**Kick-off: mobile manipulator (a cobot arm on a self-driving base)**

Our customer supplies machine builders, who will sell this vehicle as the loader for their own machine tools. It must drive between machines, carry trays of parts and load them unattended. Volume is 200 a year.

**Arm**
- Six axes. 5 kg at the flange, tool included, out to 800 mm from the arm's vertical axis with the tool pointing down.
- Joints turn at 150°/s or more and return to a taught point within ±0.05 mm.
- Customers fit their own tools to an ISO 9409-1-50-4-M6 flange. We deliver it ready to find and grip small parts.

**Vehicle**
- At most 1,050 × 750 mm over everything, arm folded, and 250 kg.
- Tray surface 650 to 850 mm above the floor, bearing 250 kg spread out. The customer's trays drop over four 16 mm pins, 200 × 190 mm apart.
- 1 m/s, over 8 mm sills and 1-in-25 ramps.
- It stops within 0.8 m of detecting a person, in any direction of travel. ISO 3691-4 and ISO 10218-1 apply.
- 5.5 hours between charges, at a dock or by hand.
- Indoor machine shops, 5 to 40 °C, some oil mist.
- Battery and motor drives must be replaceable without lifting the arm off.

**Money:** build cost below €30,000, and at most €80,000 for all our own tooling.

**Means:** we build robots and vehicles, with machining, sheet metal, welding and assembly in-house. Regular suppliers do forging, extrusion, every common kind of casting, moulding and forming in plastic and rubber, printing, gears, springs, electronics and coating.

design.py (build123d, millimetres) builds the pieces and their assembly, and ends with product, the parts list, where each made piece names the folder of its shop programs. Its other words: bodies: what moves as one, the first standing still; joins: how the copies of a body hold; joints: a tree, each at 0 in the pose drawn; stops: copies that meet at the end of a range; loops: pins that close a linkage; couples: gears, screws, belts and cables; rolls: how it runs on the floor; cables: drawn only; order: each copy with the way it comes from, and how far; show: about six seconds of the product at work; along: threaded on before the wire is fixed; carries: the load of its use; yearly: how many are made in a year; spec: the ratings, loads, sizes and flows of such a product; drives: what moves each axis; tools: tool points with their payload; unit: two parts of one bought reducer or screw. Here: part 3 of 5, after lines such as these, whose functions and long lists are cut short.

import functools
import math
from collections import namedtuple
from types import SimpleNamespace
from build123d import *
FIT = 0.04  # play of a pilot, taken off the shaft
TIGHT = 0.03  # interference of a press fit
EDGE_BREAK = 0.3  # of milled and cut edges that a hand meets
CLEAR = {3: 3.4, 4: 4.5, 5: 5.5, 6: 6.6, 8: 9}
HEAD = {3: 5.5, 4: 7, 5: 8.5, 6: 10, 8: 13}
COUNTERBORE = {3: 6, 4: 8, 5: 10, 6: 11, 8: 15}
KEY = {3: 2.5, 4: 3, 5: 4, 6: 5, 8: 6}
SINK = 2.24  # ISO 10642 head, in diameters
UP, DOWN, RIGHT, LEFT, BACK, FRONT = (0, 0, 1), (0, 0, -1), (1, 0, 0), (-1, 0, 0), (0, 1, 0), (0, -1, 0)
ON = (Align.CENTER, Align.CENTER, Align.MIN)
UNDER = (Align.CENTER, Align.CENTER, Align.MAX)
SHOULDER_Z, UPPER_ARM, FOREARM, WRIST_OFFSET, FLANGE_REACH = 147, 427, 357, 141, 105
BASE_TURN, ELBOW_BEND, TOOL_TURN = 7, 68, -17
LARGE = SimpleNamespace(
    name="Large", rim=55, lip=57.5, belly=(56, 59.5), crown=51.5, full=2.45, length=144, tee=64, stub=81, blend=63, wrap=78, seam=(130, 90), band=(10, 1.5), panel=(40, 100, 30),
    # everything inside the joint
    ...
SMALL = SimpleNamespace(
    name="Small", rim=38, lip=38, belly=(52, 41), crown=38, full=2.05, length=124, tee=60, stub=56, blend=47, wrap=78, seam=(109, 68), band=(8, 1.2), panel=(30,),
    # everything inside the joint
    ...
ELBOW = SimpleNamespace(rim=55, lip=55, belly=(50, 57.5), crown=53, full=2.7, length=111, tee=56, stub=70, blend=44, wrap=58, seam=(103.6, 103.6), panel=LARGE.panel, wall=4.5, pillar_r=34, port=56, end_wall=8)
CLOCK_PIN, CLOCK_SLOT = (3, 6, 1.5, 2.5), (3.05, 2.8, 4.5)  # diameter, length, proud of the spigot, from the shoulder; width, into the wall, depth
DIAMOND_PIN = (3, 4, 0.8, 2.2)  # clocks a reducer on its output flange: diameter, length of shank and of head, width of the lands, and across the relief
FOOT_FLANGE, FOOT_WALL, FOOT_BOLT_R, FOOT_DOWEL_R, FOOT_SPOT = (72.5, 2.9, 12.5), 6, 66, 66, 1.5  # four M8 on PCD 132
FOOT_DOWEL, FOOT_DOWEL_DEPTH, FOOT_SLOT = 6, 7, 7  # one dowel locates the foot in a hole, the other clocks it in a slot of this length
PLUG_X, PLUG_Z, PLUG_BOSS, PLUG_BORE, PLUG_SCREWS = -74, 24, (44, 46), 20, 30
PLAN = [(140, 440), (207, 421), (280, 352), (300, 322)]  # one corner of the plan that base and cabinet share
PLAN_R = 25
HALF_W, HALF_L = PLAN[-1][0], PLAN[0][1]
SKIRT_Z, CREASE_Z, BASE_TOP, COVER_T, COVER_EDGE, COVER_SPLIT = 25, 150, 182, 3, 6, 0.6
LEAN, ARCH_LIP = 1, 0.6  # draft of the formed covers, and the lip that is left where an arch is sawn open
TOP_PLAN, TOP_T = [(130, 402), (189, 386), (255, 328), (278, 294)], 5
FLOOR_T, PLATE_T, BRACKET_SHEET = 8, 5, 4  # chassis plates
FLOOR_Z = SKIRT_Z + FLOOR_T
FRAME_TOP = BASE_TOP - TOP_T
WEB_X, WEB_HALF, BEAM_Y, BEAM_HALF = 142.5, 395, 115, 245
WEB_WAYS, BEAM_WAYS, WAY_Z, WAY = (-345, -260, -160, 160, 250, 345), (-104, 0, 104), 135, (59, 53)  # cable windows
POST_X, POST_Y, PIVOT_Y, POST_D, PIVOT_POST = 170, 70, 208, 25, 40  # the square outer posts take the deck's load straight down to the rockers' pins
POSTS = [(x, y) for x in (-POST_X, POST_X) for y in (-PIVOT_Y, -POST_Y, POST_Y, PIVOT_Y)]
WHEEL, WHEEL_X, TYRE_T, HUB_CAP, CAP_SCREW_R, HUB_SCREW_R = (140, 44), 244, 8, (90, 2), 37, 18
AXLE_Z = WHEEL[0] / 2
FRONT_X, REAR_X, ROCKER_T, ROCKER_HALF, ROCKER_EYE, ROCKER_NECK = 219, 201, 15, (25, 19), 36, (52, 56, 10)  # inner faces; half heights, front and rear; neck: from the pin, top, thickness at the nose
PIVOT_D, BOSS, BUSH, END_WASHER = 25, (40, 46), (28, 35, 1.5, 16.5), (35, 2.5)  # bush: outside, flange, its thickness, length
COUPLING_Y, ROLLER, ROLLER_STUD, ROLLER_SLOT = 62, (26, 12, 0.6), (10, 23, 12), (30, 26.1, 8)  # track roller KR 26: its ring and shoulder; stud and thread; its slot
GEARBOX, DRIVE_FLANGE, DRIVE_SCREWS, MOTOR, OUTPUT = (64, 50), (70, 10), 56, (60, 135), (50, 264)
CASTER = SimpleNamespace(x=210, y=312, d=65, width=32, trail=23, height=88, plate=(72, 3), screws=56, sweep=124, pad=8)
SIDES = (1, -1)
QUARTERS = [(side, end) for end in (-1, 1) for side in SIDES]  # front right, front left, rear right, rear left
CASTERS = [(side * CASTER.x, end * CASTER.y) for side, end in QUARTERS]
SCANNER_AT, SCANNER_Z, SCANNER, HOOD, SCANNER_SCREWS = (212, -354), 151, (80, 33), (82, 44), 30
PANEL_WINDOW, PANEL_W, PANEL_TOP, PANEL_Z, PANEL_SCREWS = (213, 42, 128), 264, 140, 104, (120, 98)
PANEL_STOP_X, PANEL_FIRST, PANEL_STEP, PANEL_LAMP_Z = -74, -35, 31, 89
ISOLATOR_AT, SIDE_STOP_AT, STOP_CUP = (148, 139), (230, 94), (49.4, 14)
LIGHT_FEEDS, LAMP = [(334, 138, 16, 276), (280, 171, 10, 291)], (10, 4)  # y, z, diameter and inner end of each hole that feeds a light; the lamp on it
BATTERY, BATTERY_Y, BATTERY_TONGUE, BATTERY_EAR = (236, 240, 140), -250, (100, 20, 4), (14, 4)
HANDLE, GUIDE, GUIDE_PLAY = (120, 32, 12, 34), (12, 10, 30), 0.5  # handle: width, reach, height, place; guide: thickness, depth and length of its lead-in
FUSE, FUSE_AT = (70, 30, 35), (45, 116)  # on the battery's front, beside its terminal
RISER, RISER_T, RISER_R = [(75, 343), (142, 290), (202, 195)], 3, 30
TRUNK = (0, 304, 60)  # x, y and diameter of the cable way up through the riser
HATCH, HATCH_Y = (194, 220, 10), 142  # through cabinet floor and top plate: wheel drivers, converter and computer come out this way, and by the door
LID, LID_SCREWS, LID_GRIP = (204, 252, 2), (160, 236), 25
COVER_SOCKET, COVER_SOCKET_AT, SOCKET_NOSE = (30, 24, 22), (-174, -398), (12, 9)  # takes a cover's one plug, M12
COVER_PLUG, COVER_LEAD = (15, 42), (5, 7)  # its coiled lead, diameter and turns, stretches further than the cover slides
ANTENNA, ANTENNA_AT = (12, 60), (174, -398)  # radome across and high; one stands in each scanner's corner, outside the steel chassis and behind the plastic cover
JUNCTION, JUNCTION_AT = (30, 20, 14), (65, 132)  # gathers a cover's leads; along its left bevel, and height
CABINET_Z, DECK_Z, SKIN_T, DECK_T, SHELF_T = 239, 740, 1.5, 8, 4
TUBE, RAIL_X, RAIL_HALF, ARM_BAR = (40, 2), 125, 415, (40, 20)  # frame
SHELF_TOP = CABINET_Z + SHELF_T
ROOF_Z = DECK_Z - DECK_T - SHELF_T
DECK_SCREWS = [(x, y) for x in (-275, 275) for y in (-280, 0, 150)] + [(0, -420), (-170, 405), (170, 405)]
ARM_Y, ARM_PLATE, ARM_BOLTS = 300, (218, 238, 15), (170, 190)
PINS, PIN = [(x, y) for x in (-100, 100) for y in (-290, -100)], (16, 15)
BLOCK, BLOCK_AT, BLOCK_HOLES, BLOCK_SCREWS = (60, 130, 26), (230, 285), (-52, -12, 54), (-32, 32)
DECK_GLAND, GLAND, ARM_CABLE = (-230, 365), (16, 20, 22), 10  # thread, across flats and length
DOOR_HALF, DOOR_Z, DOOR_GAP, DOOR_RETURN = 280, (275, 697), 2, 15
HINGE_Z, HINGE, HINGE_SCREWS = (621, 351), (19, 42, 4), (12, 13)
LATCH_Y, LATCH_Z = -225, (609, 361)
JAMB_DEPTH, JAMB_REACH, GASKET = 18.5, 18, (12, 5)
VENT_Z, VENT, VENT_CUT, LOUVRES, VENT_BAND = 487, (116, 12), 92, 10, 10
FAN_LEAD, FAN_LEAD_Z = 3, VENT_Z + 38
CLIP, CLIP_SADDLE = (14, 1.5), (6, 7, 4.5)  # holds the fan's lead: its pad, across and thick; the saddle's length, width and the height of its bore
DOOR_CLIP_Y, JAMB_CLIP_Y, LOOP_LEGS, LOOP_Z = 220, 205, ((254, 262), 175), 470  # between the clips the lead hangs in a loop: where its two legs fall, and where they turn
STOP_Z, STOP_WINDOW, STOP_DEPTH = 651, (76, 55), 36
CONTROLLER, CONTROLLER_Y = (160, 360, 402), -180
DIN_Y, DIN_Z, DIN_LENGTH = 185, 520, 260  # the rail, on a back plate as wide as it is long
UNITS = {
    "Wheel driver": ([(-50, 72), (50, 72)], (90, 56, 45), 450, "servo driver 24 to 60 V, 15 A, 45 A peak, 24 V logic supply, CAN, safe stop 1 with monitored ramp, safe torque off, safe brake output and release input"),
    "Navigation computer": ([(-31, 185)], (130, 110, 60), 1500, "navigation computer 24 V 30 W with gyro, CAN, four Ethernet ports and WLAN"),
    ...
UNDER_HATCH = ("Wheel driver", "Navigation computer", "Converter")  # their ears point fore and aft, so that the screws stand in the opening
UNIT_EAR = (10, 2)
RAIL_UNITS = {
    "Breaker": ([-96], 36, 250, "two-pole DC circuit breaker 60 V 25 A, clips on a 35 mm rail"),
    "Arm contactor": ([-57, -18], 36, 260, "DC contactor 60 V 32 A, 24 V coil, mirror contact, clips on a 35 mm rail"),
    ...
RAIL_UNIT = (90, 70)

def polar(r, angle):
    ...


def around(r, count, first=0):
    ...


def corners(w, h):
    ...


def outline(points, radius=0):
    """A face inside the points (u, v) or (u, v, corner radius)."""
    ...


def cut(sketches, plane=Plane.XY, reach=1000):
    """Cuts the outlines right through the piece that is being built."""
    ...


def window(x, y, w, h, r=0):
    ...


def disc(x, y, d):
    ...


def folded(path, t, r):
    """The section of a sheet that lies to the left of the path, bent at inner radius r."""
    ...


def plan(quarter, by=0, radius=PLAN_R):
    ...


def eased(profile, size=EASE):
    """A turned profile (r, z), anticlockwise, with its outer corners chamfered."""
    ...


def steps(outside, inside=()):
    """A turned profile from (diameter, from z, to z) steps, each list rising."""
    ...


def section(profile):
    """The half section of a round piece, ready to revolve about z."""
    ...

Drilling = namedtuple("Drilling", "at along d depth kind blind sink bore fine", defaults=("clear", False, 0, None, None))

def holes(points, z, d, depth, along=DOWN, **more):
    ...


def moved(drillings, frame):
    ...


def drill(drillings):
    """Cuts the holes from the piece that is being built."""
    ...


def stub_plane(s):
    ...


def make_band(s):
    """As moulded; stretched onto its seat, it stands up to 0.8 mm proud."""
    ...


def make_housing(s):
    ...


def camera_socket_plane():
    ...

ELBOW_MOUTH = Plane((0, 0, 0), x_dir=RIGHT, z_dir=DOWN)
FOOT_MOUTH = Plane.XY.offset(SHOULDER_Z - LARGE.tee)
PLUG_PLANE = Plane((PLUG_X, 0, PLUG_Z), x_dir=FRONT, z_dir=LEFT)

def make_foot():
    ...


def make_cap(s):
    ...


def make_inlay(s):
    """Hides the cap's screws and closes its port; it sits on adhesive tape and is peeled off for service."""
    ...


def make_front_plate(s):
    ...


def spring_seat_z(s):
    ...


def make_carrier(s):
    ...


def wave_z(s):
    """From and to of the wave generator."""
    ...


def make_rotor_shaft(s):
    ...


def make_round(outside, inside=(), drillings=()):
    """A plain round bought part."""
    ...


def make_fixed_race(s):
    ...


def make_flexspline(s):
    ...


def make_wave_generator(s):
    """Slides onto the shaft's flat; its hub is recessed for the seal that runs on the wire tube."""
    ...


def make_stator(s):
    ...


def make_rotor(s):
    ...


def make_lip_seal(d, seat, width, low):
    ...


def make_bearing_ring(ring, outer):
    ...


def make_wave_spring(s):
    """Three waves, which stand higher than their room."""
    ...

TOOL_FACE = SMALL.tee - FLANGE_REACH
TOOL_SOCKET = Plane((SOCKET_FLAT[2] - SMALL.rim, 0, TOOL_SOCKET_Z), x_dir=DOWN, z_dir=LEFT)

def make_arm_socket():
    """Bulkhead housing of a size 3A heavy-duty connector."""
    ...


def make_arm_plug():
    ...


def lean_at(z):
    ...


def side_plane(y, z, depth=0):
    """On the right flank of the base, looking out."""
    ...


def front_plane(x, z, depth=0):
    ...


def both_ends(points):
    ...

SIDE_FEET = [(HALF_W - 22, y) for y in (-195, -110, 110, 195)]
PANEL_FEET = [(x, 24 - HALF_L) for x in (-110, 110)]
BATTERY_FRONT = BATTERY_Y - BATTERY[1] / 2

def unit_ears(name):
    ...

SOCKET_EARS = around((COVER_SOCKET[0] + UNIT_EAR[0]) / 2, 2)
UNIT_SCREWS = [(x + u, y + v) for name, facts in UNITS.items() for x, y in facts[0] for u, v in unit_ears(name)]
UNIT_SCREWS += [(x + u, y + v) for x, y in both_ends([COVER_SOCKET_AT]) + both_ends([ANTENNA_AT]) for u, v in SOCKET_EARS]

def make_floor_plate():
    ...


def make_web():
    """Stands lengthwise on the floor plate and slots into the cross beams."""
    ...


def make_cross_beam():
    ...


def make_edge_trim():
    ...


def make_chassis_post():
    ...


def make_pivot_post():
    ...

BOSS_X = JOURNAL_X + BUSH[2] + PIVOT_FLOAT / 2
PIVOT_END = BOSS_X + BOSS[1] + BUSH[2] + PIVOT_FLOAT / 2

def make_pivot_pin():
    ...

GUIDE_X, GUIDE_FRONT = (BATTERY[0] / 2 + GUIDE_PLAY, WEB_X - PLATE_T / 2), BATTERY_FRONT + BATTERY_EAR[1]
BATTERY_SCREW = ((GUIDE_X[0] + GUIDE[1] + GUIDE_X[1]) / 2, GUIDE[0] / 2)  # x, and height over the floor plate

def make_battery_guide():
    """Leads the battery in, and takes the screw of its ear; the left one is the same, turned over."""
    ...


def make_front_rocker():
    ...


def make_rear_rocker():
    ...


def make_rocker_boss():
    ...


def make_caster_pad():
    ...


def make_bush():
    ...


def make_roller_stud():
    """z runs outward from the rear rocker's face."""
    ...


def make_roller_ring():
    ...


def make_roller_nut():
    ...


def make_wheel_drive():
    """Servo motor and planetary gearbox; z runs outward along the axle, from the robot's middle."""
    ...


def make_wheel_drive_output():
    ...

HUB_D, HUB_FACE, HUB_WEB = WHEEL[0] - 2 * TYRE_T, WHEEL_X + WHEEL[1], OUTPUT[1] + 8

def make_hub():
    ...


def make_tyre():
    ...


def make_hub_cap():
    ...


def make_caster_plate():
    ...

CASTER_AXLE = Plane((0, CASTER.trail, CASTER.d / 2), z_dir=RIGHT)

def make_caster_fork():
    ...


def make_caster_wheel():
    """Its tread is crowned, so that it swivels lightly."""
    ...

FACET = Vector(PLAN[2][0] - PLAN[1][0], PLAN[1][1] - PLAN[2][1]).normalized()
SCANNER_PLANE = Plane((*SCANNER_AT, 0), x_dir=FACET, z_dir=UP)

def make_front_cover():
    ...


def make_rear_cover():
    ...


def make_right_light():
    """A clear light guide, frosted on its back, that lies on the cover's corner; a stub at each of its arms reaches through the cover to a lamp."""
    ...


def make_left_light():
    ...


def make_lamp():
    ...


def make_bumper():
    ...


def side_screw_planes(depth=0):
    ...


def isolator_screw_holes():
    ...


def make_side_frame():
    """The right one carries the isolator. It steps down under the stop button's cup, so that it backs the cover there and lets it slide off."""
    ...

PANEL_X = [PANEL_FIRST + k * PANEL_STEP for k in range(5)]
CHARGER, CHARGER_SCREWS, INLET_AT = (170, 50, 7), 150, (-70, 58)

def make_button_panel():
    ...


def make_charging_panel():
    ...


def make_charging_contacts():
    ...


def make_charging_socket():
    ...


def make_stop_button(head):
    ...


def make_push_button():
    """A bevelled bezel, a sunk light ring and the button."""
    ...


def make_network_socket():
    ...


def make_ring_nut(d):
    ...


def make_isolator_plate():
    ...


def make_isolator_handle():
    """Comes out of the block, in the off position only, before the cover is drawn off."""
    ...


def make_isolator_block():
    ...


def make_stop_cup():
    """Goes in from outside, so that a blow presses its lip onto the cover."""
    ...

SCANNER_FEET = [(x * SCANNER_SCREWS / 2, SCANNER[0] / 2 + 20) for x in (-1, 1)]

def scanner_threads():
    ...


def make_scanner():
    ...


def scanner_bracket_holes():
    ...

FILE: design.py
def make_scanner_bracket():
    """Hangs under the top plate."""
    back = SCANNER[0] / 2
    with BuildPart() as bracket:
        extrude(Plane.YZ * folded([(back + 29, FRAME_TOP), (back, FRAME_TOP), (back, SCANNER_Z - 1)], PLATE_T, PLATE_T), 23, both=True)
        drill(scanner_bracket_holes())
    return bracket.part


def top_plate_holes():
    return holes(both_ends([tuple(SCANNER_PLANE.from_local_coords(p))[:2] for p in SCANNER_FEET]), BASE_TOP, 5, TOP_T, kind="tapped")


def hatch():
    return window(0, HATCH_Y, *HATCH)


def make_top_plate():
    pocket = SCANNER_PLANE * window(0, -30, SCANNER[0] + 6, SCANNER[0] + 66, 6)
    with BuildPart() as plate:
        extrude(Pos(0, 0, FRAME_TOP) * plan(TOP_PLAN), TOP_T)
        cut([pocket, Rot(0, 0, 180) * pocket, hatch(), disc(*TRUNK), *(disc(x, y, CLEAR[8]) for x, y in POSTS)])
        drill(top_plate_holes())
    return plate.part


RISER_H, SPACER = CABINET_Z - BASE_TOP, (20, 4)


def make_riser_wall():
    right = [(x, -y) for x, y in RISER] + [(RISER[-1][0], 0)]
    with BuildPart() as wall:
        extrude(Pos(0, 0, BASE_TOP) * folded([(-x, y) for x, y in right[::-1]] + right, RISER_T, RISER_R), RISER_H)
    return wall.part


def make_riser_post():
    return make_round([(SPACER[0], 0, RISER_H)], [(SPACER[0] - 2 * SPACER[1], 0, RISER_H)])


def make_box_unit(size, feet, m, ear=UNIT_EAR[1], fins=0):
    """A cased unit that is screwed down by its ears; feet are its screws, from its middle."""
    w, d, h = size
    reach = [max(abs(p[k]) for p in feet) + m + 1 for k in (0, 1)]
    with BuildPart() as unit:
        extrude(outline(corners(w, d), 4), h)
        extrude(outline(corners(max(2 * reach[0], w - 10), max(2 * reach[1], d - 10)), 2), ear)
        if fins:
            with Locations((0, -d / 2, h / 2 + ear)), GridLocations(w / (fins + 1), 1, fins, 1):
                Box(3, 8, h, mode=Mode.SUBTRACT)
        drill(holes(feet, ear, CLEAR[m], ear))
    return unit.part


def make_unit(name):
    return make_box_unit(UNITS[name][1], unit_ears(name), 4, fins=8 * (name in UNDER_HATCH))


def make_cover_socket():
    with BuildPart() as socket:
        add(make_box_unit(COVER_SOCKET, SOCKET_EARS, 4))
        with Locations((0, 0, COVER_SOCKET[2])):
            Cylinder(SOCKET_NOSE[0] / 2, SOCKET_NOSE[1], align=ON)
    return socket.part


def make_antenna():
    """A whip in a radome, on a foot of the same size as a cover's socket."""
    d, height = ANTENNA
    with BuildPart() as antenna:
        add(make_box_unit(COVER_SOCKET, SOCKET_EARS, 4))
        with Locations((0, 0, COVER_SOCKET[2])):
            Cylinder(d / 2, height, align=ON)
        fillet(antenna.edges().sort_by(Axis.Z)[-1], d / 3)
    return antenna.part


def make_cover_plug():
    d, length = COVER_PLUG
    return make_round([(d, 0, 13), (d - 1, 13, length - 7), (8, length - 7, length)], drillings=holes([(0, 0)], 0, SOCKET_NOSE[0], SOCKET_NOSE[1] - 1, UP))


def junction_plane():
    """On the inside of the front cover's left bevel, looking in."""
    along, z = JUNCTION_AT
    ahead, inward, (level, drop) = Vector(-FACET.X, FACET.Y), Vector(FACET.Y, FACET.X), polar(1, LEAN)
    origin = Vector(-PLAN[1][0], -PLAN[1][1], z) + ahead * along + inward * (COVER_T + lean_at(z) + 0.05)
    return Plane(origin, x_dir=ahead, z_dir=inward * level + Vector(DOWN) * drop)


def make_junction():
    with BuildPart() as box:
        extrude(outline(corners(*JUNCTION[:2]), 2), JUNCTION[2])
    return box.part


FUSE_FEET = around((FUSE[0] + UNIT_EAR[0]) / 2, 2)


def battery_threads():
    return [Drilling((FUSE_AT[0] + x, -BATTERY[1] / 2, FUSE_AT[1]), BACK, 4, 8, "tapped") for x, _ in FUSE_FEET]


def battery_ear_holes():
    x, z = BATTERY_SCREW
    return [Drilling((side * x, -BATTERY[1] / 2, z), BACK, CLEAR[6], BATTERY_EAR[1]) for side in SIDES]


def make_battery():
    """Slides in from the front by its handle: its tongue goes under the cross beam, and its ears are screwed to the guides."""
    (w, d, h), (wide, reach, t), (ear, ear_t), (grip, out, bar, z) = BATTERY, BATTERY_TONGUE, BATTERY_EAR, HANDLE
    with BuildPart() as battery:
        extrude(outline(corners(w, d), 4), h)
        extrude(window(0, d / 2, wide, 2 * reach, 4), t)
        extrude(window(0, (ear_t - d) / 2, 2 * GUIDE_X[1] - 1, ear_t), ear)
        extrude(Pos(0, 0, z) * (window(0, -d / 2, grip, 2 * out, 14) - window(0, -d / 2, grip - 16, 2 * out - 16, 6)), bar)
        drill(battery_ear_holes() + battery_threads())
    return battery.part


def make_grommet(bore, hole, lip, wall):
    return make_round([(hole + (lip - hole) / 4, -wall - 2, -wall), (hole, -wall, 0), (lip, 0, 2)], [(bore, -wall - 2, 2)])


# ---------------------------------------------------------------- cabinet
CONTROLLER_FEET = corners(CONTROLLER[0] - 40, CONTROLLER[1] + 20)
ARM_BOLT_AT = [(x, ARM_Y + y) for x, y in corners(*ARM_BOLTS)]
BLOCKS = [(side * BLOCK_AT[0], BLOCK_AT[1]) for side in (1, -1)]
BLOCK_BOLTS = [(x, y + step) for x, y in BLOCKS for step in BLOCK_SCREWS]
UPRIGHT_H = ROOF_Z - SHELF_TOP - 2 * TUBE[0]
BAR_LENGTH = 2 * RAIL_X - TUBE[0]
LID_FEET = [(x, HATCH_Y + y) for x, y in corners(*LID_SCREWS)]


def cabinet_floor_holes():
    return holes([(x, y + CONTROLLER_Y) for x, y in CONTROLLER_FEET] + LID_FEET, SHELF_TOP, 4, SHELF_T, kind="tapped")


def make_cabinet_floor():
    with BuildPart() as plate:
        extrude(Pos(0, 0, CABINET_Z) * plan(PLAN, SKIN_T), SHELF_T)
        cut([hatch(), disc(*TRUNK), *(disc(x, y, CLEAR[8]) for x, y in POSTS)])
        drill(cabinet_floor_holes())
    return plate.part


def make_hatch_lid():
    w, length, t = LID
    with BuildPart() as lid:
        extrude(Pos(0, 0, SHELF_TOP) * window(0, HATCH_Y, w, length, 6), t)
        cut([disc(0, HATCH_Y, LID_GRIP), *(disc(x, y, CLEAR[4]) for x, y in LID_FEET)])
    return lid.part


def make_tube(length):
    size, wall = TUBE
    with BuildPart() as tube:
        extrude(outline(corners(size, size), 2 * wall), length)
        extrude(outline(corners(size - 2 * wall, size - 2 * wall), wall), length, mode=Mode.SUBTRACT)
    return tube.part


def make_rail():
    return make_tube(2 * RAIL_HALF)


def upright_holes():
    return [Drilling((0, TUBE[0] / 2, 20), FRONT, 5, TUBE[1] + 1)]  # vents the closed tube for welding


def make_upright():
    with BuildPart() as upright:
        add(make_tube(UPRIGHT_H))
        drill(upright_holes())
    return upright.part


def arm_bar_holes():
    return holes(around(ARM_BOLTS[0] / 2, 2), 0, 8, ARM_BAR[1], kind="tapped")


def make_arm_bar():
    with BuildPart() as bar:
        Box(BAR_LENGTH, *ARM_BAR, align=UNDER)
        drill(arm_bar_holes())
    return bar.part


def roof_holes():
    return holes(DECK_SCREWS, ROOF_Z + SHELF_T, 4, SHELF_T, kind="tapped")


def make_roof_frame():
    with BuildPart() as roof:
        extrude(Pos(0, 0, ROOF_Z) * plan(PLAN, SKIN_T), SHELF_T)
        cut([window(0, -108, BAR_LENGTH - 4, 560, 15), *(window(side * 203, 5, 100, 640, 15) for side in (1, -1))])
        cut([disc(*DECK_GLAND, GLAND[1] + 10), *(disc(x, y, CLEAR[8]) for x, y in ARM_BOLT_AT)])
        drill(roof_holes())
    return roof.part


def deck_holes():
    fixing = holes(DECK_SCREWS, DECK_Z, CLEAR[4], DECK_T, sink=SINK * 4) + holes(ARM_BOLT_AT, DECK_Z, CLEAR[8], DECK_T) + holes([DECK_GLAND], DECK_Z, GLAND[0] + 0.3, DECK_T)
    return fixing + holes(PINS, DECK_Z, PIN_PEG, DECK_T, kind="reamed") + holes(BLOCK_BOLTS, DECK_Z, 6, DECK_T, kind="tapped")


def deck_plan():
    return plan(PLAN, SKIN_T + 0.5)


def make_deck():
    with BuildPart() as deck:
        extrude(Pos(0, 0, DECK_Z) * deck_plan(), -DECK_T)
        drill(deck_holes())
    return deck.part


def make_gland():
    """Grips the arm's cable; it hangs under the deck, through the roof frame."""
    m, flats, length = GLAND
    with BuildPart() as gland:
        revolve(section([(0, -length), (flats / 2 - 1, -length, 3), (flats / 2 - 1, 0), (m / 2, 0), (m / 2, DECK_T + 4), (0, DECK_T + 4)]))
        with BuildSketch(Plane.XY, Plane.XY.offset(-11)):
            RegularPolygon(flats / 2, 6, major_radius=False)
        extrude(amount=-5)
        cut([disc(0, 0, ARM_CABLE)])
    return gland.part


PIN_PEG = 10


def pin_profile():
    return eased(steps([(PIN_PEG + TIGHT, 0.5 - DECK_T, 0), (PIN[0], 0, PIN[1])]), 0.8)


def make_pin():
    with BuildPart() as pin:
        revolve(section(pin_profile()))
    return pin.part


def block_holes():
    bolts = holes([(0, y) for y in BLOCK_SCREWS], BLOCK[2], CLEAR[6], BLOCK[2], bore=(COUNTERBORE[6], 7))
    return bolts + [Drilling((BLOCK[0] / 2, y, BLOCK[2] / 2 + 2), LEFT, 8, 14, "tapped", True) for y in BLOCK_HOLES]


def block_plan():
    return outline(corners(*BLOCK[:2]), 1)


def make_block():
    with BuildPart() as block:
        extrude(block_plan(), BLOCK[2])
        drill(block_holes())
    return block.part


def arm_plate_holes():
    t = ARM_PLATE[2]
    foot = holes(around(FOOT_BOLT_R, 4, 45), t, 8, t, kind="tapped") + holes(around(FOOT_DOWEL_R, 2, 90), t, FOOT_DOWEL, 10, kind="reamed", blind=True)
    return foot + holes(corners(*ARM_BOLTS), t, CLEAR[8], t, bore=(COUNTERBORE[8], 8.5))


def arm_plate_plan():
    return outline(corners(*ARM_PLATE[:2]), 4)


def make_arm_plate():
    with BuildPart() as plate:
        extrude(arm_plate_plan(), ARM_PLATE[2])
        chamfer(plate.edges().filter_by(Plane.XY), EDGE_BREAK)
        drill(arm_plate_holes())
        mouths = plate.faces().sort_by(Axis.Z)[-1].edges().filter_by(GeomType.CIRCLE)
        chamfer([e for e in mouths if math.isclose(2 * e.radius, COUNTERBORE[8])], EDGE_BREAK)
    return plate.part

HINGE_AXIS = (HALF_W + HINGE[2], DOOR_HALF - DOOR_GAP / 2)
CLINCH_HOLE = 5.4  # for an M4 clinch nut


def hinge_screws(side):
    return [(HINGE_AXIS[1] + side * HINGE_SCREWS[0], z + step * HINGE_SCREWS[1]) for z in HINGE_Z for step in (1, -1)]


SKIN_SEAM = tuple((a + b) / 2 for a, b in zip(*PLAN[2:]))  # welded and ground flush


def make_skin(rear):
    """Wraps one end and one flank of the cabinet; the rear one is turned round."""
    left = [(-SKIN_SEAM[0], -SKIN_SEAM[1]), *((-x, -y) for x, y in PLAN[2::-1])]
    path = [*left, *((x, -y) for x, y in PLAN), PLAN[-1], SKIN_SEAM]
    door = [window(0, sum(DOOR_Z) / 2, 2 * DOOR_HALF, DOOR_Z[1] - DOOR_Z[0], 1), *(disc(y, z, CLINCH_HOLE) for y, z in hinge_screws(1))]
    with BuildPart() as skin:
        extrude(Pos(0, 0, CABINET_Z) * folded(path, SKIN_T, PLAN_R - SKIN_T), DECK_Z - CABINET_Z)
        cut([window(0, VENT_Z, VENT_CUT, VENT_CUT, 1)] if rear else door, Plane.YZ.offset(HALF_W), 5)
        if not rear:
            cut([window(0, STOP_Z, *STOP_WINDOW, 3)], Plane.XZ.offset(HALF_L), 5)
    return skin.part


def make_front_skin():
    return make_skin(False)


def make_rear_skin():
    return make_skin(True)


def add_tray(w, h, depth):
    """A sheet on z = 0 with four sides bent up, open at the corners."""
    for plane, across, length in ((Plane.XZ, w, h), (Plane.YZ, h, w)):
        path = [(-across / 2, depth), (-across / 2, 0), (across / 2, 0), (across / 2, depth)]
        extrude(plane * folded(path, SKIN_T, SKIN_T), length / 2 - 2 * SKIN_T - 0.5, both=True)


def make_stop_box():
    with BuildPart() as box:
        add_tray(STOP_WINDOW[0] + 2 * SKIN_T + 1, STOP_WINDOW[1] + 2 * SKIN_T + 1, STOP_DEPTH)
        cut([disc(0, 0, 22.3)])
    return box.part


DOOR_MID = sum(DOOR_Z) / 2
DOOR_PLANE = Plane((HALF_W, 0, DOOR_MID), x_dir=FRONT, z_dir=LEFT)
LATCH_FLATS, LATCH_BARREL = 20, 18


def latch_hole(play):
    """The usual cut-out of a quarter-turn latch: 22 across, with two flats."""
    return disc(0, 0, 22 + play).intersect(window(0, 0, 30, LATCH_FLATS + play)).faces()[0]


def make_door():
    with BuildPart() as door:
        add_tray(2 * (DOOR_HALF - DOOR_GAP), DOOR_Z[1] - DOOR_Z[0] - 2 * DOOR_GAP, DOOR_RETURN)
        cut([window(0, VENT_Z - DOOR_MID, VENT_CUT, VENT_CUT, 1), *(Pos(-LATCH_Y, z - DOOR_MID) * latch_hole(0.3) for z in LATCH_Z)])
        cut([disc(-y, z - DOOR_MID, CLINCH_HOLE) for y, z in hinge_screws(-1)])
    return door.part


DOORWAY = (2 * DOOR_HALF, DOOR_Z[1] - DOOR_Z[0])


def make_jamb():
    """A frame with its rim bent up, welded behind the doorway; the corners are welded shut."""
    with BuildPart() as jamb:
        add_tray(*(size + 2 * SKIN_T + 2 for size in DOORWAY), JAMB_DEPTH)
        cut([window(0, 0, *(size - 2 * JAMB_REACH for size in DOORWAY), 6)])
    return jamb.part


def make_door_gasket():
    """Runs round the jamb; the door's rim presses 1.5 mm into it."""
    width, t = GASKET
    with BuildPart() as gasket:
        extrude(Pos(0, 0, SKIN_T) * window(0, 0, *(size - 1 for size in DOORWAY), 1), t)
        cut([window(0, 0, *(size - 1 - 2 * width for size in DOORWAY))])
    return gasket.part


def make_hinge_leaf(side):
    """side 1: on the cabinet, with the pin; -1: on the door."""
    w, h, t = HINGE
    knuckles = [(-h / 2, h / 4), (h / 4, h / 4)] if side > 0 else [(0.1 - h / 4, h / 2 - 0.2)]
    with BuildPart() as leaf:
        with Locations((-t / 2, side * (w + t + 0.2) / 2)):
            Box(t, w - t - 0.2, h)
        for z, length in knuckles:
            with Locations((0, 0, z)):
                Cylinder(t, length, align=ON)
            with Locations((-t / 2, side * t, z)):
                Box(t, 2 * t, length, align=ON)
        Cylinder(2 if side > 0 else 2.04, h, mode=Mode.ADD if side > 0 else Mode.SUBTRACT)
        drill([Drilling((0, side * HINGE_SCREWS[0], step * HINGE_SCREWS[1]), LEFT, CLEAR[4], t, sink=SINK * 4) for step in (1, -1)])
    return leaf.part


CAM_Z, CAM = -JAMB_DEPTH - SKIN_T, (45, 20, 3)


def make_latch_body():
    with BuildPart() as body:
        extrude(latch_hole(0), -LATCH_BARREL)
        revolve(section([(0, 0), (15.5, 0), (15.5, 4), (14.5, 5), (13, 5), (12, 3.5), (10, 3.5), (10, 5), (0, 5)]))
        drill(holes([(0, 0)], 5, 12.1, LATCH_BARREL + 5))
    return body.part


def make_latch_knob():
    with BuildPart() as knob:
        revolve(section(steps([(14, CAM_Z, -LATCH_BARREL - 0.1), (12, -LATCH_BARREL - 0.1, 5.1), (20, 5.1, 9)])))
        extrude(Plane.YZ * outline([(-15, 8, 2), (15, 8, 2), (15, 29, 5), (-15, 29, 5)]), 3, both=True)
        with Locations((0, 0, CAM_Z)):
            Box(8, 8, CAM[2] - 0.2, align=UNDER)
        drill(holes([(0, 0)], CAM_Z - CAM[2] + 0.2, 5, 9, UP, kind="tapped"))
    return knob.part


def make_latch_cam():
    reach, w, t = CAM
    with BuildPart() as cam:
        extrude(Pos(0, 0, CAM_Z) * window((w / 2 - reach) / 2, 0, reach + w / 2, w, 6), -t)
        cut([window(0, 0, 8.05, 8.05)])
        for side in (1, -1):  # ramps that draw the door onto its gasket
            ramp = outline([(side * w / 2, CAM_Z), (side * (w / 2 - 7), CAM_Z), (side * w / 2, CAM_Z - 2.2)])
            extrude(Plane.YZ.offset(-w / 2) * ramp, reach, dir=LEFT, mode=Mode.SUBTRACT)
    return cam.part


VENT_COLLAR = 30


def make_vent():
    """A louvred filter grille that snaps into a 92 square cut-out."""
    size, proud = VENT
    pitch, collar = (size - 2 * VENT_BAND) / LOUVRES, VENT_CUT - 0.4
    with BuildPart() as vent:
        extrude(outline(corners(size, size), 4), proud - 5)
        extrude(outline(corners(collar, collar), 2), -VENT_COLLAR)
        extrude(Pos(0, 0, proud - 5) * outline(corners(size - 16, size - 16)), 7 - proud, mode=Mode.SUBTRACT)
        cut([window(0, 0, 80, 80, 4)])
        for end in (1, -1):
            extrude(window(0, end * (size - VENT_BAND - 1) / 2, size - 4, VENT_BAND - 1, 1), proud)
        for k in range(LOUVRES):
            y = size / 2 - VENT_BAND + 2 - k * pitch
            extrude(Plane.YZ * outline([(y + 2, 3), (y - 6, proud), (y - 8.5, proud), (y - 0.5, 3)]), size / 2 - 3, both=True)
        for side in (1, -1):
            barb = [(side * (collar / 2 - 1), -SKIN_T - 0.05), (side * (VENT_CUT / 2 + 0.6), -SKIN_T - 0.05), (side * (collar / 2 - 1), -12)]
            extrude(Plane.XZ * outline(barb), 8, both=True)
    return vent.part


def make_fan():
    with BuildPart() as fan:
        extrude(outline(corners(80, 80), 4), 25)
        cut([disc(0, 0, 76)])
        Cylinder(16, 25, align=ON)
        with PolarLocations(0, 4, 45):
            Box(40, 3, 2, align=(Align.MIN, Align.CENTER, Align.MIN))
        with PolarLocations(25.5, 7), Locations(Location((0, 0, 14), (35, 0, 0))):
            Box(21, 18, 1.2)
    return fan.part


def make_controller():
    return make_box_unit(CONTROLLER, CONTROLLER_FEET, 4, 4)


BACK_PLATE_X, BACK_PLATE_T = TUBE[0] / 2 - RAIL_X, 2
DIN_PLANE = Plane((BACK_PLATE_X + BACK_PLATE_T, DIN_Y, DIN_Z), x_dir=BACK, z_dir=RIGHT)
DIN_SCREWS = around(DIN_LENGTH / 2 - 8, 2)


def back_plate_holes():
    return moved(holes(DIN_SCREWS, 0, CLINCH_HOLE, BACK_PLATE_T), DIN_PLANE)


def make_back_plate():
    low, high = SHELF_TOP + TUBE[0] / 2, ROOF_Z - TUBE[0] + 15
    with BuildPart() as plate:
        extrude(Plane.YZ.offset(BACK_PLATE_X) * window(DIN_Y, (low + high) / 2, DIN_LENGTH, high - low, 4), BACK_PLATE_T)
        drill(back_plate_holes())
    return plate.part


def make_din_rail():
    """EN 60715 top-hat rail, 35 x 7.5."""
    half = [(13.5, 0), (13.5, 6.5), (17.5, 6.5), (17.5, 7.5), (12.5, 7.5), (12.5, 1)]
    with BuildPart() as rail:
        extrude(Plane.YZ * outline(half + [(-y, z) for y, z in half[::-1]]), DIN_LENGTH / 2, both=True)
        drill(holes(DIN_SCREWS, 1, CLEAR[4], 1))
    return rail.part


def make_rail_unit(name):
    tall, deep = RAIL_UNIT
    half = [(0, 7.5), (17.55, 7.5), (17.55, 6.45), (17, 6.45), (17.55, 3), (19, 3), (19, 10), (21, 10), (21, 3), (tall / 2, 3), (tall / 2, deep - 20), (22, deep - 20), (22, deep), (0, deep)]
    with BuildPart() as unit:
        extrude(Plane.YZ * outline(half[1:-1] + [(-y, z) for y, z in half[-2:0:-1]]), RAIL_UNITS[name][1] / 2, both=True)
    return unit.part


# ---------------------------------------------------------------- standard parts
@functools.cache
def make_screw(standard, m, length):
    tip = [(0, -length), (0.38 * m, -length), (m / 2, 0.12 * m - length)]
    top, head = {
        "ISO4762": (m, [(m / 2, 0), (HEAD[m] / 2, 0), (HEAD[m] / 2, 0.9 * m), (0.45 * HEAD[m], m)]),
        "ISO7380": (0.55 * m, [(m / 2, 0), (0.95 * m, 0), (0.95 * m, 0.08 * m), (0.8 * m, 0.3 * m), (0.4 * m, 0.55 * m)]),
        "ISO10642": (0, [(m / 2, -0.62 * m), (SINK * m / 2, 0)]),
    }[standard]
    with BuildPart() as screw:
        revolve(section([*tip, *head, (0, top)]))
        with BuildSketch(Plane.XY.offset(top)):
            RegularPolygon(KEY[m] / (2 if standard == "ISO4762" else 2.5), 6, major_radius=False)
        extrude(amount=-0.45 * m, mode=Mode.SUBTRACT)
    return screw.part


def make_dowel(d, length):
    return make_round([(d, 0, length)])


def make_diamond_pin():
    """Its head is relieved along x, toward the pilot, and bears only on two lands across that line: the pilot centres, the pin clocks."""
    d, length, land, relief = DIAMOND_PIN
    side = [(land / 2, -d / 2), (relief / 2, 0), (land / 2, d / 2)]
    with BuildPart() as pin:
        revolve(section(eased(steps([(d - FIT, -length, length)]))))
        extrude(outline(side + [(-x, -y) for x, y in side]), length, dir=UP, mode=Mode.INTERSECT)
        Cylinder(d / 2, length, align=UNDER)
    return pin.part


def make_cable_clip():
    """Sticks on by its pad; the lead runs along x."""
    (pad, t), (length, width, height) = CLIP, CLIP_SADDLE
    with BuildPart() as clip:
        extrude(outline(corners(pad, pad), 2), t)
        Box(length, width, height + width / 2, align=ON)
        cut([disc(0, height, FAN_LEAD)], Plane.YZ)
    return clip.part


def make_clinch_nut():
    return make_round([(CLINCH_HOLE, -0.9, 0), (7.9, 0, 2)], [(4, -0.9, 2)])


# ---------------------------------------------------------------- where everything stands
def at(origin, x_dir=RIGHT, z_dir=UP):
    return Plane(origin, x_dir=x_dir, z_dir=z_dir).location


def point(place, p=(0, 0, 0)):
    return [round(v, 3) for v in (place * Location(p)).position]


def way(place, v=UP):
    return [round(c, 6) for c in Plane(place).from_local_coords(v) - Plane(place).origin]


def heads(places, drillings, lift=0):
    """A screw's place at the mouth of each hole."""
    return [p * Plane(h.at, z_dir=-Vector(h.along)).location * Pos(0, 0, lift - (h.bore[1] if h.bore else 0)) for p in places for h in drillings]


def spots(places, points, z, turn=Location()):
    return [p * Pos(x, y, z) * turn for p in places for x, y in points]


HERE, ROUND, FLIP = Location(), Rot(0, 0, 180), Rot(180, 0, 0)
ENDS = [HERE, ROUND]  # front and rear, or right and left
FOOT_AT = Pos(0, ARM_Y, DECK_Z + ARM_PLATE[2])
ARM = FOOT_AT * Rot(0, 0, BASE_TURN)
ELBOW_AT = Vector(-LARGE.stub, 0, SHOULDER_Z + UPPER_ARM)
FORWARD = Vector(0, -math.sin(math.radians(ELBOW_BEND)), math.cos(math.radians(ELBOW_BEND)))
WRIST_AT = Vector(-WRIST_OFFSET, 0, ELBOW_AT.Z) + FORWARD * FOREARM
LARGE.joints = [ARM * at((0, 0, SHOULDER_Z - LARGE.tee), LEFT, UP), ARM * at((-LARGE.stub, 0, SHOULDER_Z), UP, LEFT), ARM * at(ELBOW_AT, DOWN, LEFT)]
SMALL.joints = [
    ARM * at(WRIST_AT + Vector(SMALL.stub, 0, 0), -FORWARD, RIGHT),
    ARM * at(WRIST_AT - Vector(0, SMALL.tee, 0), RIGHT, BACK),
    ARM * at(WRIST_AT - Vector(0, SMALL.tee + SMALL.stub, SMALL.tee), BACK, UP),
]
ELBOW.joints = [ARM * at(ELBOW_AT, FORWARD, RIGHT)]
TOOL_FLANGE = SMALL.joints[2] * Rot(0, 0, TOOL_TURN - 90)
TOOL = TOOL_FLANGE * Pos(0, 0, TOOL_FACE)
# The first three sockets of each size take the output flanges, the other two the links.
LARGE.sockets = [FOOT_AT * FOOT_MOUTH.location, LARGE.joints[0] * stub_plane(LARGE).location, ELBOW.joints[0] * ELBOW_MOUTH.location, *(j * stub_plane(LARGE).location for j in LARGE.joints[1:])]
SMALL.sockets = [*(j * stub_plane(SMALL).location for j in SMALL.joints[1:]), TOOL_FLANGE, SMALL.joints[0] * stub_plane(SMALL).location, ELBOW.joints[0] * stub_plane(ELBOW).location]
LARGE.outputs, SMALL.outputs = LARGE.sockets[:3], SMALL.sockets[:3]
ARM_SOCKET = FOOT_AT * PLUG_PLANE.location
ROUND_SOCKETS = [SMALL.joints[2] * camera_socket_plane().location, TOOL_FLANGE * TOOL_SOCKET.location]
AXLES = [end * at((0, 0, AXLE_Z), BACK, RIGHT) for end in ENDS]
PIVOTS = [at((0, end * PIVOT_Y, AXLE_Z), BACK, (side, 0, 0)) for side, end in QUARTERS]
FRONT_ROCKERS, REAR_ROCKERS = ([at((side * (x + ROCKER_T / 2) - ROCKER_T / 2, 0, AXLE_Z), BACK, RIGHT) for side in SIDES] for x in (FRONT_X, REAR_X))
ROLLERS = [at((side * (REAR_X + ROCKER_T), COUPLING_Y, AXLE_Z), BACK, (side, 0, 0)) for side in SIDES]
BATTERY_AT, FUSE_PLACE = Pos(0, BATTERY_Y, FLOOR_Z), at((FUSE_AT[0], BATTERY_FRONT, FLOOR_Z + FUSE_AT[1]), RIGHT, FRONT)
CASTER_AT = [Pos(x, y) for x, y in CASTERS]
SCANNERS = [end * SCANNER_PLANE.location for end in ENDS]
DOOR_AT, HINGES = DOOR_PLANE.location, [Pos(*HINGE_AXIS, z) for z in HINGE_Z]
JAMB_AT = at((HALF_W - SKIN_T - JAMB_DEPTH, 0, DOOR_MID), BACK, RIGHT)
LATCHES = [at((HALF_W, LATCH_Y, z), BACK, RIGHT) for z in LATCH_Z]
VENTS = [end * at((HALF_W, 0, VENT_Z), BACK, RIGHT) for end in ENDS]
STOP_BOX = at((0, SKIN_T + STOP_DEPTH - HALF_L, STOP_Z), RIGHT, FRONT)
SIDE_STOP, ISOLATOR = side_plane(*SIDE_STOP_AT).location, side_plane(*ISOLATOR_AT).location
PANEL_STOP, NETWORK_SOCKET, *BUTTONS = (front_plane(x, PANEL_Z, COVER_T).location for x in (PANEL_STOP_X, *PANEL_X))
POWER_LAMP = front_plane(PANEL_X[1], PANEL_LAMP_Z, COVER_T).location
CHARGER_AT, INLET = (ROUND * front_plane(*p, COVER_T).location for p in ((0, PANEL_SCREWS[1]), INLET_AT))
DIN_AT = DIN_PLANE.location
BEHIND = Pos(0, 0, -BRACKET_SHEET)
ISOLATOR_SEAT = ISOLATOR * Pos(0, 0, -COVER_T) * BEHIND
LAMPS = [end * Pos(side * (x - LAMP[1] / 2), -y, z) for end in ENDS for side in SIDES for y, z, _, x in LIGHT_FEEDS]
TRIMS = [at((side * WEB_X, WEB_WAYS[k], WAY_Z), BACK, RIGHT) for side, used in ((1, (1, 3, 5)), (-1, (0, 4))) for k in used]
TRIMS += [at((x, side * BEAM_Y, WAY_Z), RIGHT, FRONT) for side, used in ((-1, BEAM_WAYS[::2]), (1, BEAM_WAYS)) for x in used]
COVER_SOCKETS = [end * Pos(*COVER_SOCKET_AT, FLOOR_Z) for end in ENDS]
COVER_PLUGS = [place * Pos(0, 0, COVER_SOCKET[2] + 1) for place in COVER_SOCKETS]
JUNCTIONS = [end * junction_plane().location for end in ENDS]
ANTENNAS = [end * Pos(*ANTENNA_AT, FLOOR_Z) for end in ENDS]
CLIPS = [at(p, BACK, LEFT) for p in ((HALF_W - SKIN_T, DOOR_CLIP_Y, FAN_LEAD_Z), (HALF_W - SKIN_T - JAMB_DEPTH, JAMB_CLIP_Y, DOOR_Z[1] - JAMB_REACH / 2))]


def copies(piece, places):
    return [place * piece for place in places]


def cap_screws(m, length, places):
    return copies(make_screw("ISO4762", m, length), places)


def button_screws(m, length, places):
    return copies(make_screw("ISO7380", m, length), places)


def sunk_screws(m, length, places):
    return copies(make_screw("ISO10642", m, length), places)


def rail_units(name):
    return copies(make_rail_unit(name), [DIN_AT * Pos(along, 0) for along in RAIL_UNITS[name][0]])


def bearing_places(s):
    return [j * Pos(0, 0, z) for j in s.joints for z in (s.front, s.rear)]


if __name__ == "__main__":
    L, S = LARGE, SMALL
    small_band, small_cap, large_inlay, right_light = make_band(S), make_cap(S), make_inlay(L), make_right_light()
    base_stop, push_button, grille, clock_pin = make_stop_button(30), make_push_button(), make_vent(), make_dowel(*CLOCK_PIN[:2])
    assembly = Compound(children=[
        HERE * make_floor_plate(),  # Floor plate-1
        *copies(make_web(), [Pos(side * WEB_X, 0) for side in SIDES]),  # Web
        *copies(make_cross_beam(), [Pos(0, y) for y in (-BEAM_Y, BEAM_Y)]),  # Cross beam
        *copies(make_edge_trim(), TRIMS),  # Edge trim
        *copies(make_chassis_post(), spots([HERE], corners(2 * POST_X, 2 * POST_Y), FLOOR_Z)),  # Chassis post
        *copies(make_pivot_post(), [at((side * POST_X, end * PIVOT_Y, FLOOR_Z), (side, 0, 0)) for side, end in QUARTERS]),  # Pivot post
        *copies(make_pivot_pin(), PIVOTS),  # Pivot pin
        *copies(make_battery_guide(), [Pos(0, 0, FLOOR_Z + GUIDE[0] / 2) * turn for turn in (HERE, Rot(0, 180, 0))]),  # Battery guide
        *copies(make_front_rocker(), FRONT_ROCKERS),  # Front rocker
        *copies(make_rear_rocker(), REAR_ROCKERS),  # Rear rocker
        *copies(make_rocker_boss(), [p * Pos(0, 0, BOSS_X) for p in PIVOTS]),  # Rocker boss
        *copies(make_caster_pad(), CASTER_AT),  # Caster pad
        *copies(make_bush(), [p * face for p in PIVOTS for face in (Pos(0, 0, BOSS_X), Pos(0, 0, BOSS_X + BOSS[1]) * FLIP)]),  # Pivot bush
        *copies(make_round([(END_WASHER[0], 0, END_WASHER[1])], [(8.4, 0, END_WASHER[1])]), [p * Pos(0, 0, PIVOT_END) for p in PIVOTS]),  # Pivot washer
        *cap_screws(8, 16, [p * Pos(0, 0, PIVOT_END + END_WASHER[1]) for p in PIVOTS]),  # Pivot screw
        *copies(make_roller_stud(), ROLLERS),  # Roller stud
        *copies(make_roller_ring(), ROLLERS),  # Roller ring
        *copies(make_roller_nut(), [place * Pos(0, 0, -ROCKER_T) for place in ROLLERS]),  # Roller nut
        *copies(make_caster_plate(), CASTER_AT),  # Caster plate
        *copies(make_caster_fork(), CASTER_AT),  # Caster fork
        *copies(make_caster_wheel(), [place * CASTER_AXLE.location for place in CASTER_AT]),  # Caster wheel
        *cap_screws(6, 10, spots(CASTER_AT, corners(CASTER.screws, CASTER.screws), CASTER.height - CASTER.plate[1], FLIP)),  # Caster screw
        *copies(make_wheel_drive(), AXLES),  # Wheel drive
        *copies(make_wheel_drive_output(), AXLES),  # Wheel drive output
        *cap_screws(5, 25, spots(AXLES, corners(DRIVE_SCREWS, DRIVE_SCREWS), FRONT_X + ROCKER_T)),  # Drive screw
        *copies(make_hub(), AXLES),  # Wheel hub
        *copies(make_tyre(), AXLES),  # Tyre
        *cap_screws(5, 16, spots(AXLES, around(HUB_SCREW_R, 6), HUB_WEB)),  # Hub screw
        *copies(make_hub_cap(), AXLES),  # Hub cap
        *button_screws(3, 8, spots(AXLES, around(CAP_SCREW_R, 6, 30), HUB_FACE)),  # Hub cap screw
        BATTERY_AT * make_battery(),  # Battery-1
        *cap_screws(5, 12, heads([BATTERY_AT], battery_ear_holes())),  # Battery screw
        FUSE_PLACE * make_box_unit(FUSE, FUSE_FEET, 4),  # Main fuse-1
        *cap_screws(4, 8, spots([FUSE_PLACE], FUSE_FEET, UNIT_EAR[1])),  # Fuse screw
        *copies(make_unit("Wheel driver"), spots([HERE], UNITS["Wheel driver"][0], FLOOR_Z)),  # Wheel driver
        *copies(make_unit("Navigation computer"), spots([HERE], UNITS["Navigation computer"][0], FLOOR_Z)),  # Navigation computer
        *copies(make_unit("Safety controller"), spots([HERE], UNITS["Safety controller"][0], FLOOR_Z)),  # Safety controller
        *copies(make_unit("Converter"), spots([HERE], UNITS["Converter"][0], FLOOR_Z)),  # Converter
        *copies(make_unit("Contactor"), spots([HERE], UNITS["Contactor"][0], FLOOR_Z)),  # Contactor
        *copies(make_unit("Charging relay"), spots([HERE], UNITS["Charging relay"][0], FLOOR_Z)),  # Charging relay
        *copies(make_unit("Charging fuses"), spots([HERE], UNITS["Charging fuses"][0], FLOOR_Z)),  # Charging fuses
        *copies(make_unit("Power block"), spots([HERE], UNITS["Power block"][0], FLOOR_Z)),  # Power block
        *copies(make_cover_socket(), COVER_SOCKETS),  # Cover socket
        *copies(make_antenna(), ANTENNAS),  # Antenna
        *cap_screws(4, 8, spots([HERE], UNIT_SCREWS, FLOOR_Z + UNIT_EAR[1])),  # Unit screw
        *copies(make_scanner(), SCANNERS),  # Scanner
        *copies(make_scanner_bracket(), SCANNERS),  # Scanner bracket
        *cap_screws(5, 12, heads(SCANNERS, scanner_threads(), PLATE_T)),  # Scanner screw
        *cap_screws(5, 10, spots(SCANNERS, SCANNER_FEET, FRAME_TOP - PLATE_T, FLIP)),  # Scanner foot screw
        *copies(make_side_frame(), ENDS),  # Side frame
        HERE * make_button_panel(),  # Button panel-1
        ROUND * make_charging_panel(),  # Charging panel-1
        *cap_screws(5, 10, spots(ENDS, SIDE_FEET + PANEL_FEET, FLOOR_Z + BRACKET_SHEET)),  # Frame screw
        HERE * make_front_cover(),  # Front cover-1
        ROUND * make_rear_cover(),  # Rear cover-1
        *button_screws(4, 8, [end * p.location for end in ENDS for p in side_screw_planes() + [front_plane(side * PANEL_SCREWS[0], PANEL_SCREWS[1]) for side in SIDES]]),  # Cover screw
        *copies(right_light, ENDS),  # Right light
        *copies(make_left_light(), ENDS),  # Left light
        *copies(make_lamp(), LAMPS),  # Corner lamp
        *copies(make_bumper(), ENDS),  # Bumper
        *copies(make_junction(), JUNCTIONS),  # Cover junction
        *copies(make_cover_plug(), COVER_PLUGS),  # Cover plug
        *copies(base_stop, [PANEL_STOP * Pos(0, 0, 1), SIDE_STOP * Pos(0, 0, -STOP_CUP[1])]),  # Stop button
        STOP_BOX * Pos(0, 0, SKIN_T) * make_stop_button(40),  # Cabinet stop button-1
        PANEL_STOP * make_round([(39, 0, 1)], [(22.3, 0, 1)]),  # Stop ring-1
        SIDE_STOP * make_stop_cup(),  # Stop cup-1
        NETWORK_SOCKET * make_network_socket(),  # Network socket-1
        BUTTONS[0] * push_button,  # Power button-1
        BUTTONS[1] * push_button,  # Start button-1
        BUTTONS[2] * push_button,  # Reset button-1
        BUTTONS[3] * push_button,  # Brake button-1
        POWER_LAMP * make_round([(5, -10, 0), (6.5, 0, 1.5)]),  # Power lamp-1
        POWER_LAMP * BEHIND * make_ring_nut(5),  # Lamp nut-1
        *copies(make_ring_nut(22), [PANEL_STOP * BEHIND, NETWORK_SOCKET * BEHIND, SIDE_STOP * Pos(0, 0, -STOP_CUP[1] - 2.5), STOP_BOX, *(p * Pos(0, 0, -SKIN_T) for p in LATCHES), INLET * BEHIND]),  # Ring nut
        *copies(make_ring_nut(16), [place * BEHIND for place in BUTTONS]),  # Button nut
        ISOLATOR * make_isolator_plate(),  # Isolator plate-1
        ISOLATOR * Pos(0, 0, 5) * make_isolator_handle(),  # Isolator handle-1
        ISOLATOR_SEAT * make_isolator_block(),  # Isolator block-1
        *sunk_screws(4, 10, heads([HERE], isolator_screw_holes())),  # Isolator screw
        CHARGER_AT * make_charging_contacts(),  # Charging contacts-1
        *button_screws(4, 10, spots([CHARGER_AT], around(CHARGER_SCREWS / 2, 2), CHARGER[2] - 1)),  # Contact screw
        INLET * make_charging_socket(),  # Charging socket-1
        HERE * make_top_plate(),  # Top plate-1
        *copies(make_riser_wall(), ENDS),  # Riser wall
        *copies(make_riser_post(), spots([HERE], POSTS, BASE_TOP)),  # Riser post
        *cap_screws(8, 80, spots([HERE], POSTS, SHELF_TOP)),  # Riser bolt
        *copies(make_grommet(TRUNK[2] - 8, TRUNK[2], TRUNK[2] + 8, TOP_T), [Pos(*TRUNK[:2], BASE_TOP)]),  # Top plate grommet
        *copies(make_grommet(TRUNK[2] - 8, TRUNK[2], TRUNK[2] + 8, SHELF_T), [Pos(*TRUNK[:2], SHELF_TOP)]),  # Floor grommet
        HERE * make_cabinet_floor(),  # Cabinet floor-1
        HERE * make_hatch_lid(),  # Hatch lid-1
        *button_screws(4, 6, spots([HERE], LID_FEET, SHELF_TOP + LID[2])),  # Lid screw
        *copies(make_rail(), [at((side * RAIL_X, -RAIL_HALF, z), RIGHT, BACK) for z in (SHELF_TOP + TUBE[0] / 2, ROOF_Z - TUBE[0] / 2) for side in SIDES]),  # Rail
        *copies(make_upright(), spots(ENDS, [(side * RAIL_X, TUBE[0] / 2 - RAIL_HALF) for side in SIDES], SHELF_TOP + TUBE[0])),  # Upright
        *copies(make_arm_bar(), [Pos(0, ARM_Y + side * ARM_BOLTS[1] / 2, ROOF_Z) for side in SIDES]),  # Arm bar
        HERE * make_roof_frame(),  # Roof frame-1
        HERE * make_back_plate(),  # Back plate-1
        HERE * make_front_skin(),  # Front skin-1
        ROUND * make_rear_skin(),  # Rear skin-1
        STOP_BOX * make_stop_box(),  # Stop box-1
        JAMB_AT * make_jamb(),  # Jamb-1
        JAMB_AT * make_door_gasket(),  # Door gasket-1
        DOOR_AT * make_door(),  # Door-1
        *copies(make_hinge_leaf(1), HINGES),  # Hinge leaf
        *copies(make_hinge_leaf(-1), HINGES),  # Door leaf
        *copies(make_clinch_nut(), [at((HALF_W - SKIN_T, y, z), BACK, LEFT) for side in SIDES for y, z in hinge_screws(side)]),  # Hinge nut
        *sunk_screws(4, 8, [at((HINGE_AXIS[0], y, z), BACK, RIGHT) for side in SIDES for y, z in hinge_screws(side)]),  # Hinge screw
        *copies(make_latch_body(), LATCHES),  # Latch body
        *copies(make_latch_knob(), LATCHES),  # Latch knob
        *copies(make_latch_cam(), LATCHES),  # Latch cam
        *button_screws(5, 8, [place * Pos(0, 0, CAM_Z - CAM[2]) * FLIP for place in LATCHES]),  # Cam screw
        VENTS[0] * grille,  # Fan grille-1
        VENTS[1] * grille,  # Vent-1
        VENTS[0] * Pos(0, 0, -VENT_COLLAR) * make_fan(),  # Fan-1
        *copies(make_cable_clip(), CLIPS),  # Cable clip
        Pos(0, CONTROLLER_Y, SHELF_TOP) * make_controller(),  # Arm controller-1

        *cap_screws(4, 8, spots([Pos(0, CONTROLLER_Y)], CONTROLLER_FEET, SHELF_TOP + 4)),  # Controller screw
        *copies(make_clinch_nut(), spots([DIN_AT], DIN_SCREWS, -BACK_PLATE_T, FLIP)),  # Rail nut
        DIN_AT * make_din_rail(),  # Mounting rail-1
        *button_screws(4, 6, spots([DIN_AT], DIN_SCREWS, 1)),  # Rail screw
        *rail_units("Breaker"),  # Breaker
        *rail_units("Arm contactor"),  # Arm contactor
        *rail_units("Safety relay"),  # Safety relay
        *rail_units("Terminal block"),  # Terminal block
        *rail_units("Network switch"),  # Network switch
        HERE * make_deck(),  # Deck-1
        *sunk_screws(4, 12, spots([HERE], DECK_SCREWS, DECK_Z)),  # Deck screw
        Pos(*DECK_GLAND, DECK_Z - DECK_T) * make_gland(),  # Cable gland-1
        Pos(*DECK_GLAND, DECK_Z) * FLIP * make_ring_nut(GLAND[0]),  # Gland nut-1
        *copies(make_pin(), spots([HERE], PINS, DECK_Z)),  # Tray pin
        *copies(make_block(), spots([HERE], BLOCKS, DECK_Z)),  # Deck block
        *cap_screws(6, 25, spots([HERE], BLOCK_BOLTS, DECK_Z + BLOCK[2] - 7)),  # Block screw
        Pos(0, ARM_Y, DECK_Z) * make_arm_plate(),  # Arm plate-1
        *cap_screws(8, 35, spots([HERE], ARM_BOLT_AT, DECK_Z + ARM_PLATE[2] - 8.5)),  # Arm plate bolt
        FOOT_AT * make_foot(),  # Foot-1
        *copies(make_dowel(FOOT_DOWEL, 16), spots([FOOT_AT], around(FOOT_DOWEL_R, 2, 90), -10)),  # Foot dowel
        *cap_screws(8, 25, spots([FOOT_AT], around(FOOT_BOLT_R, 4, 45), FOOT_FLANGE[2] - FOOT_SPOT)),  # Foot bolt
        ARM_SOCKET * make_arm_socket(),  # Arm socket-1
        *button_screws(3, 8, spots([ARM_SOCKET], around(PLUG_SCREWS / 2, 2), 3)),  # Socket screw
        ARM_SOCKET * make_arm_plug(),  # Arm plug-1
        *copies(make_housing(L), L.joints),  # Large housing
        *copies(make_carrier(L), L.joints),  # Large carrier
        *copies(make_front_plate(L), L.joints),  # Large front plate
        *copies(make_lip_seal(L.ring[0], *L.seal, L.boss[1]), L.joints),  # Large lip seal
        *copies(make_bearing_ring(L.ring, True), bearing_places(L)),  # Large bearing outer
        *copies(make_bearing_ring(L.ring, False), bearing_places(L)),  # Large bearing inner
        *copies(make_wave_spring(L), spots(L.joints, [(0, 0)], spring_seat_z(L), FLIP)),  # Large wave spring
        *copies(make_stator(L), L.joints),  # Large stator
        *copies(make_rotor(L), L.joints),  # Large rotor
        *copies(make_rotor_shaft(L), L.joints),  # Large rotor shaft
        *copies(make_wave_generator(L), L.joints),  # Large wave generator
        *copies(make_lip_seal(L.tube[0], *L.tube_seal, wave_z(L)[0]), L.joints),  # Large tube seal
        *copies(make_flexspline(L), L.joints),  # Large flexspline
        *copies(make_fixed_race(L), L.joints),  # Large fixed race
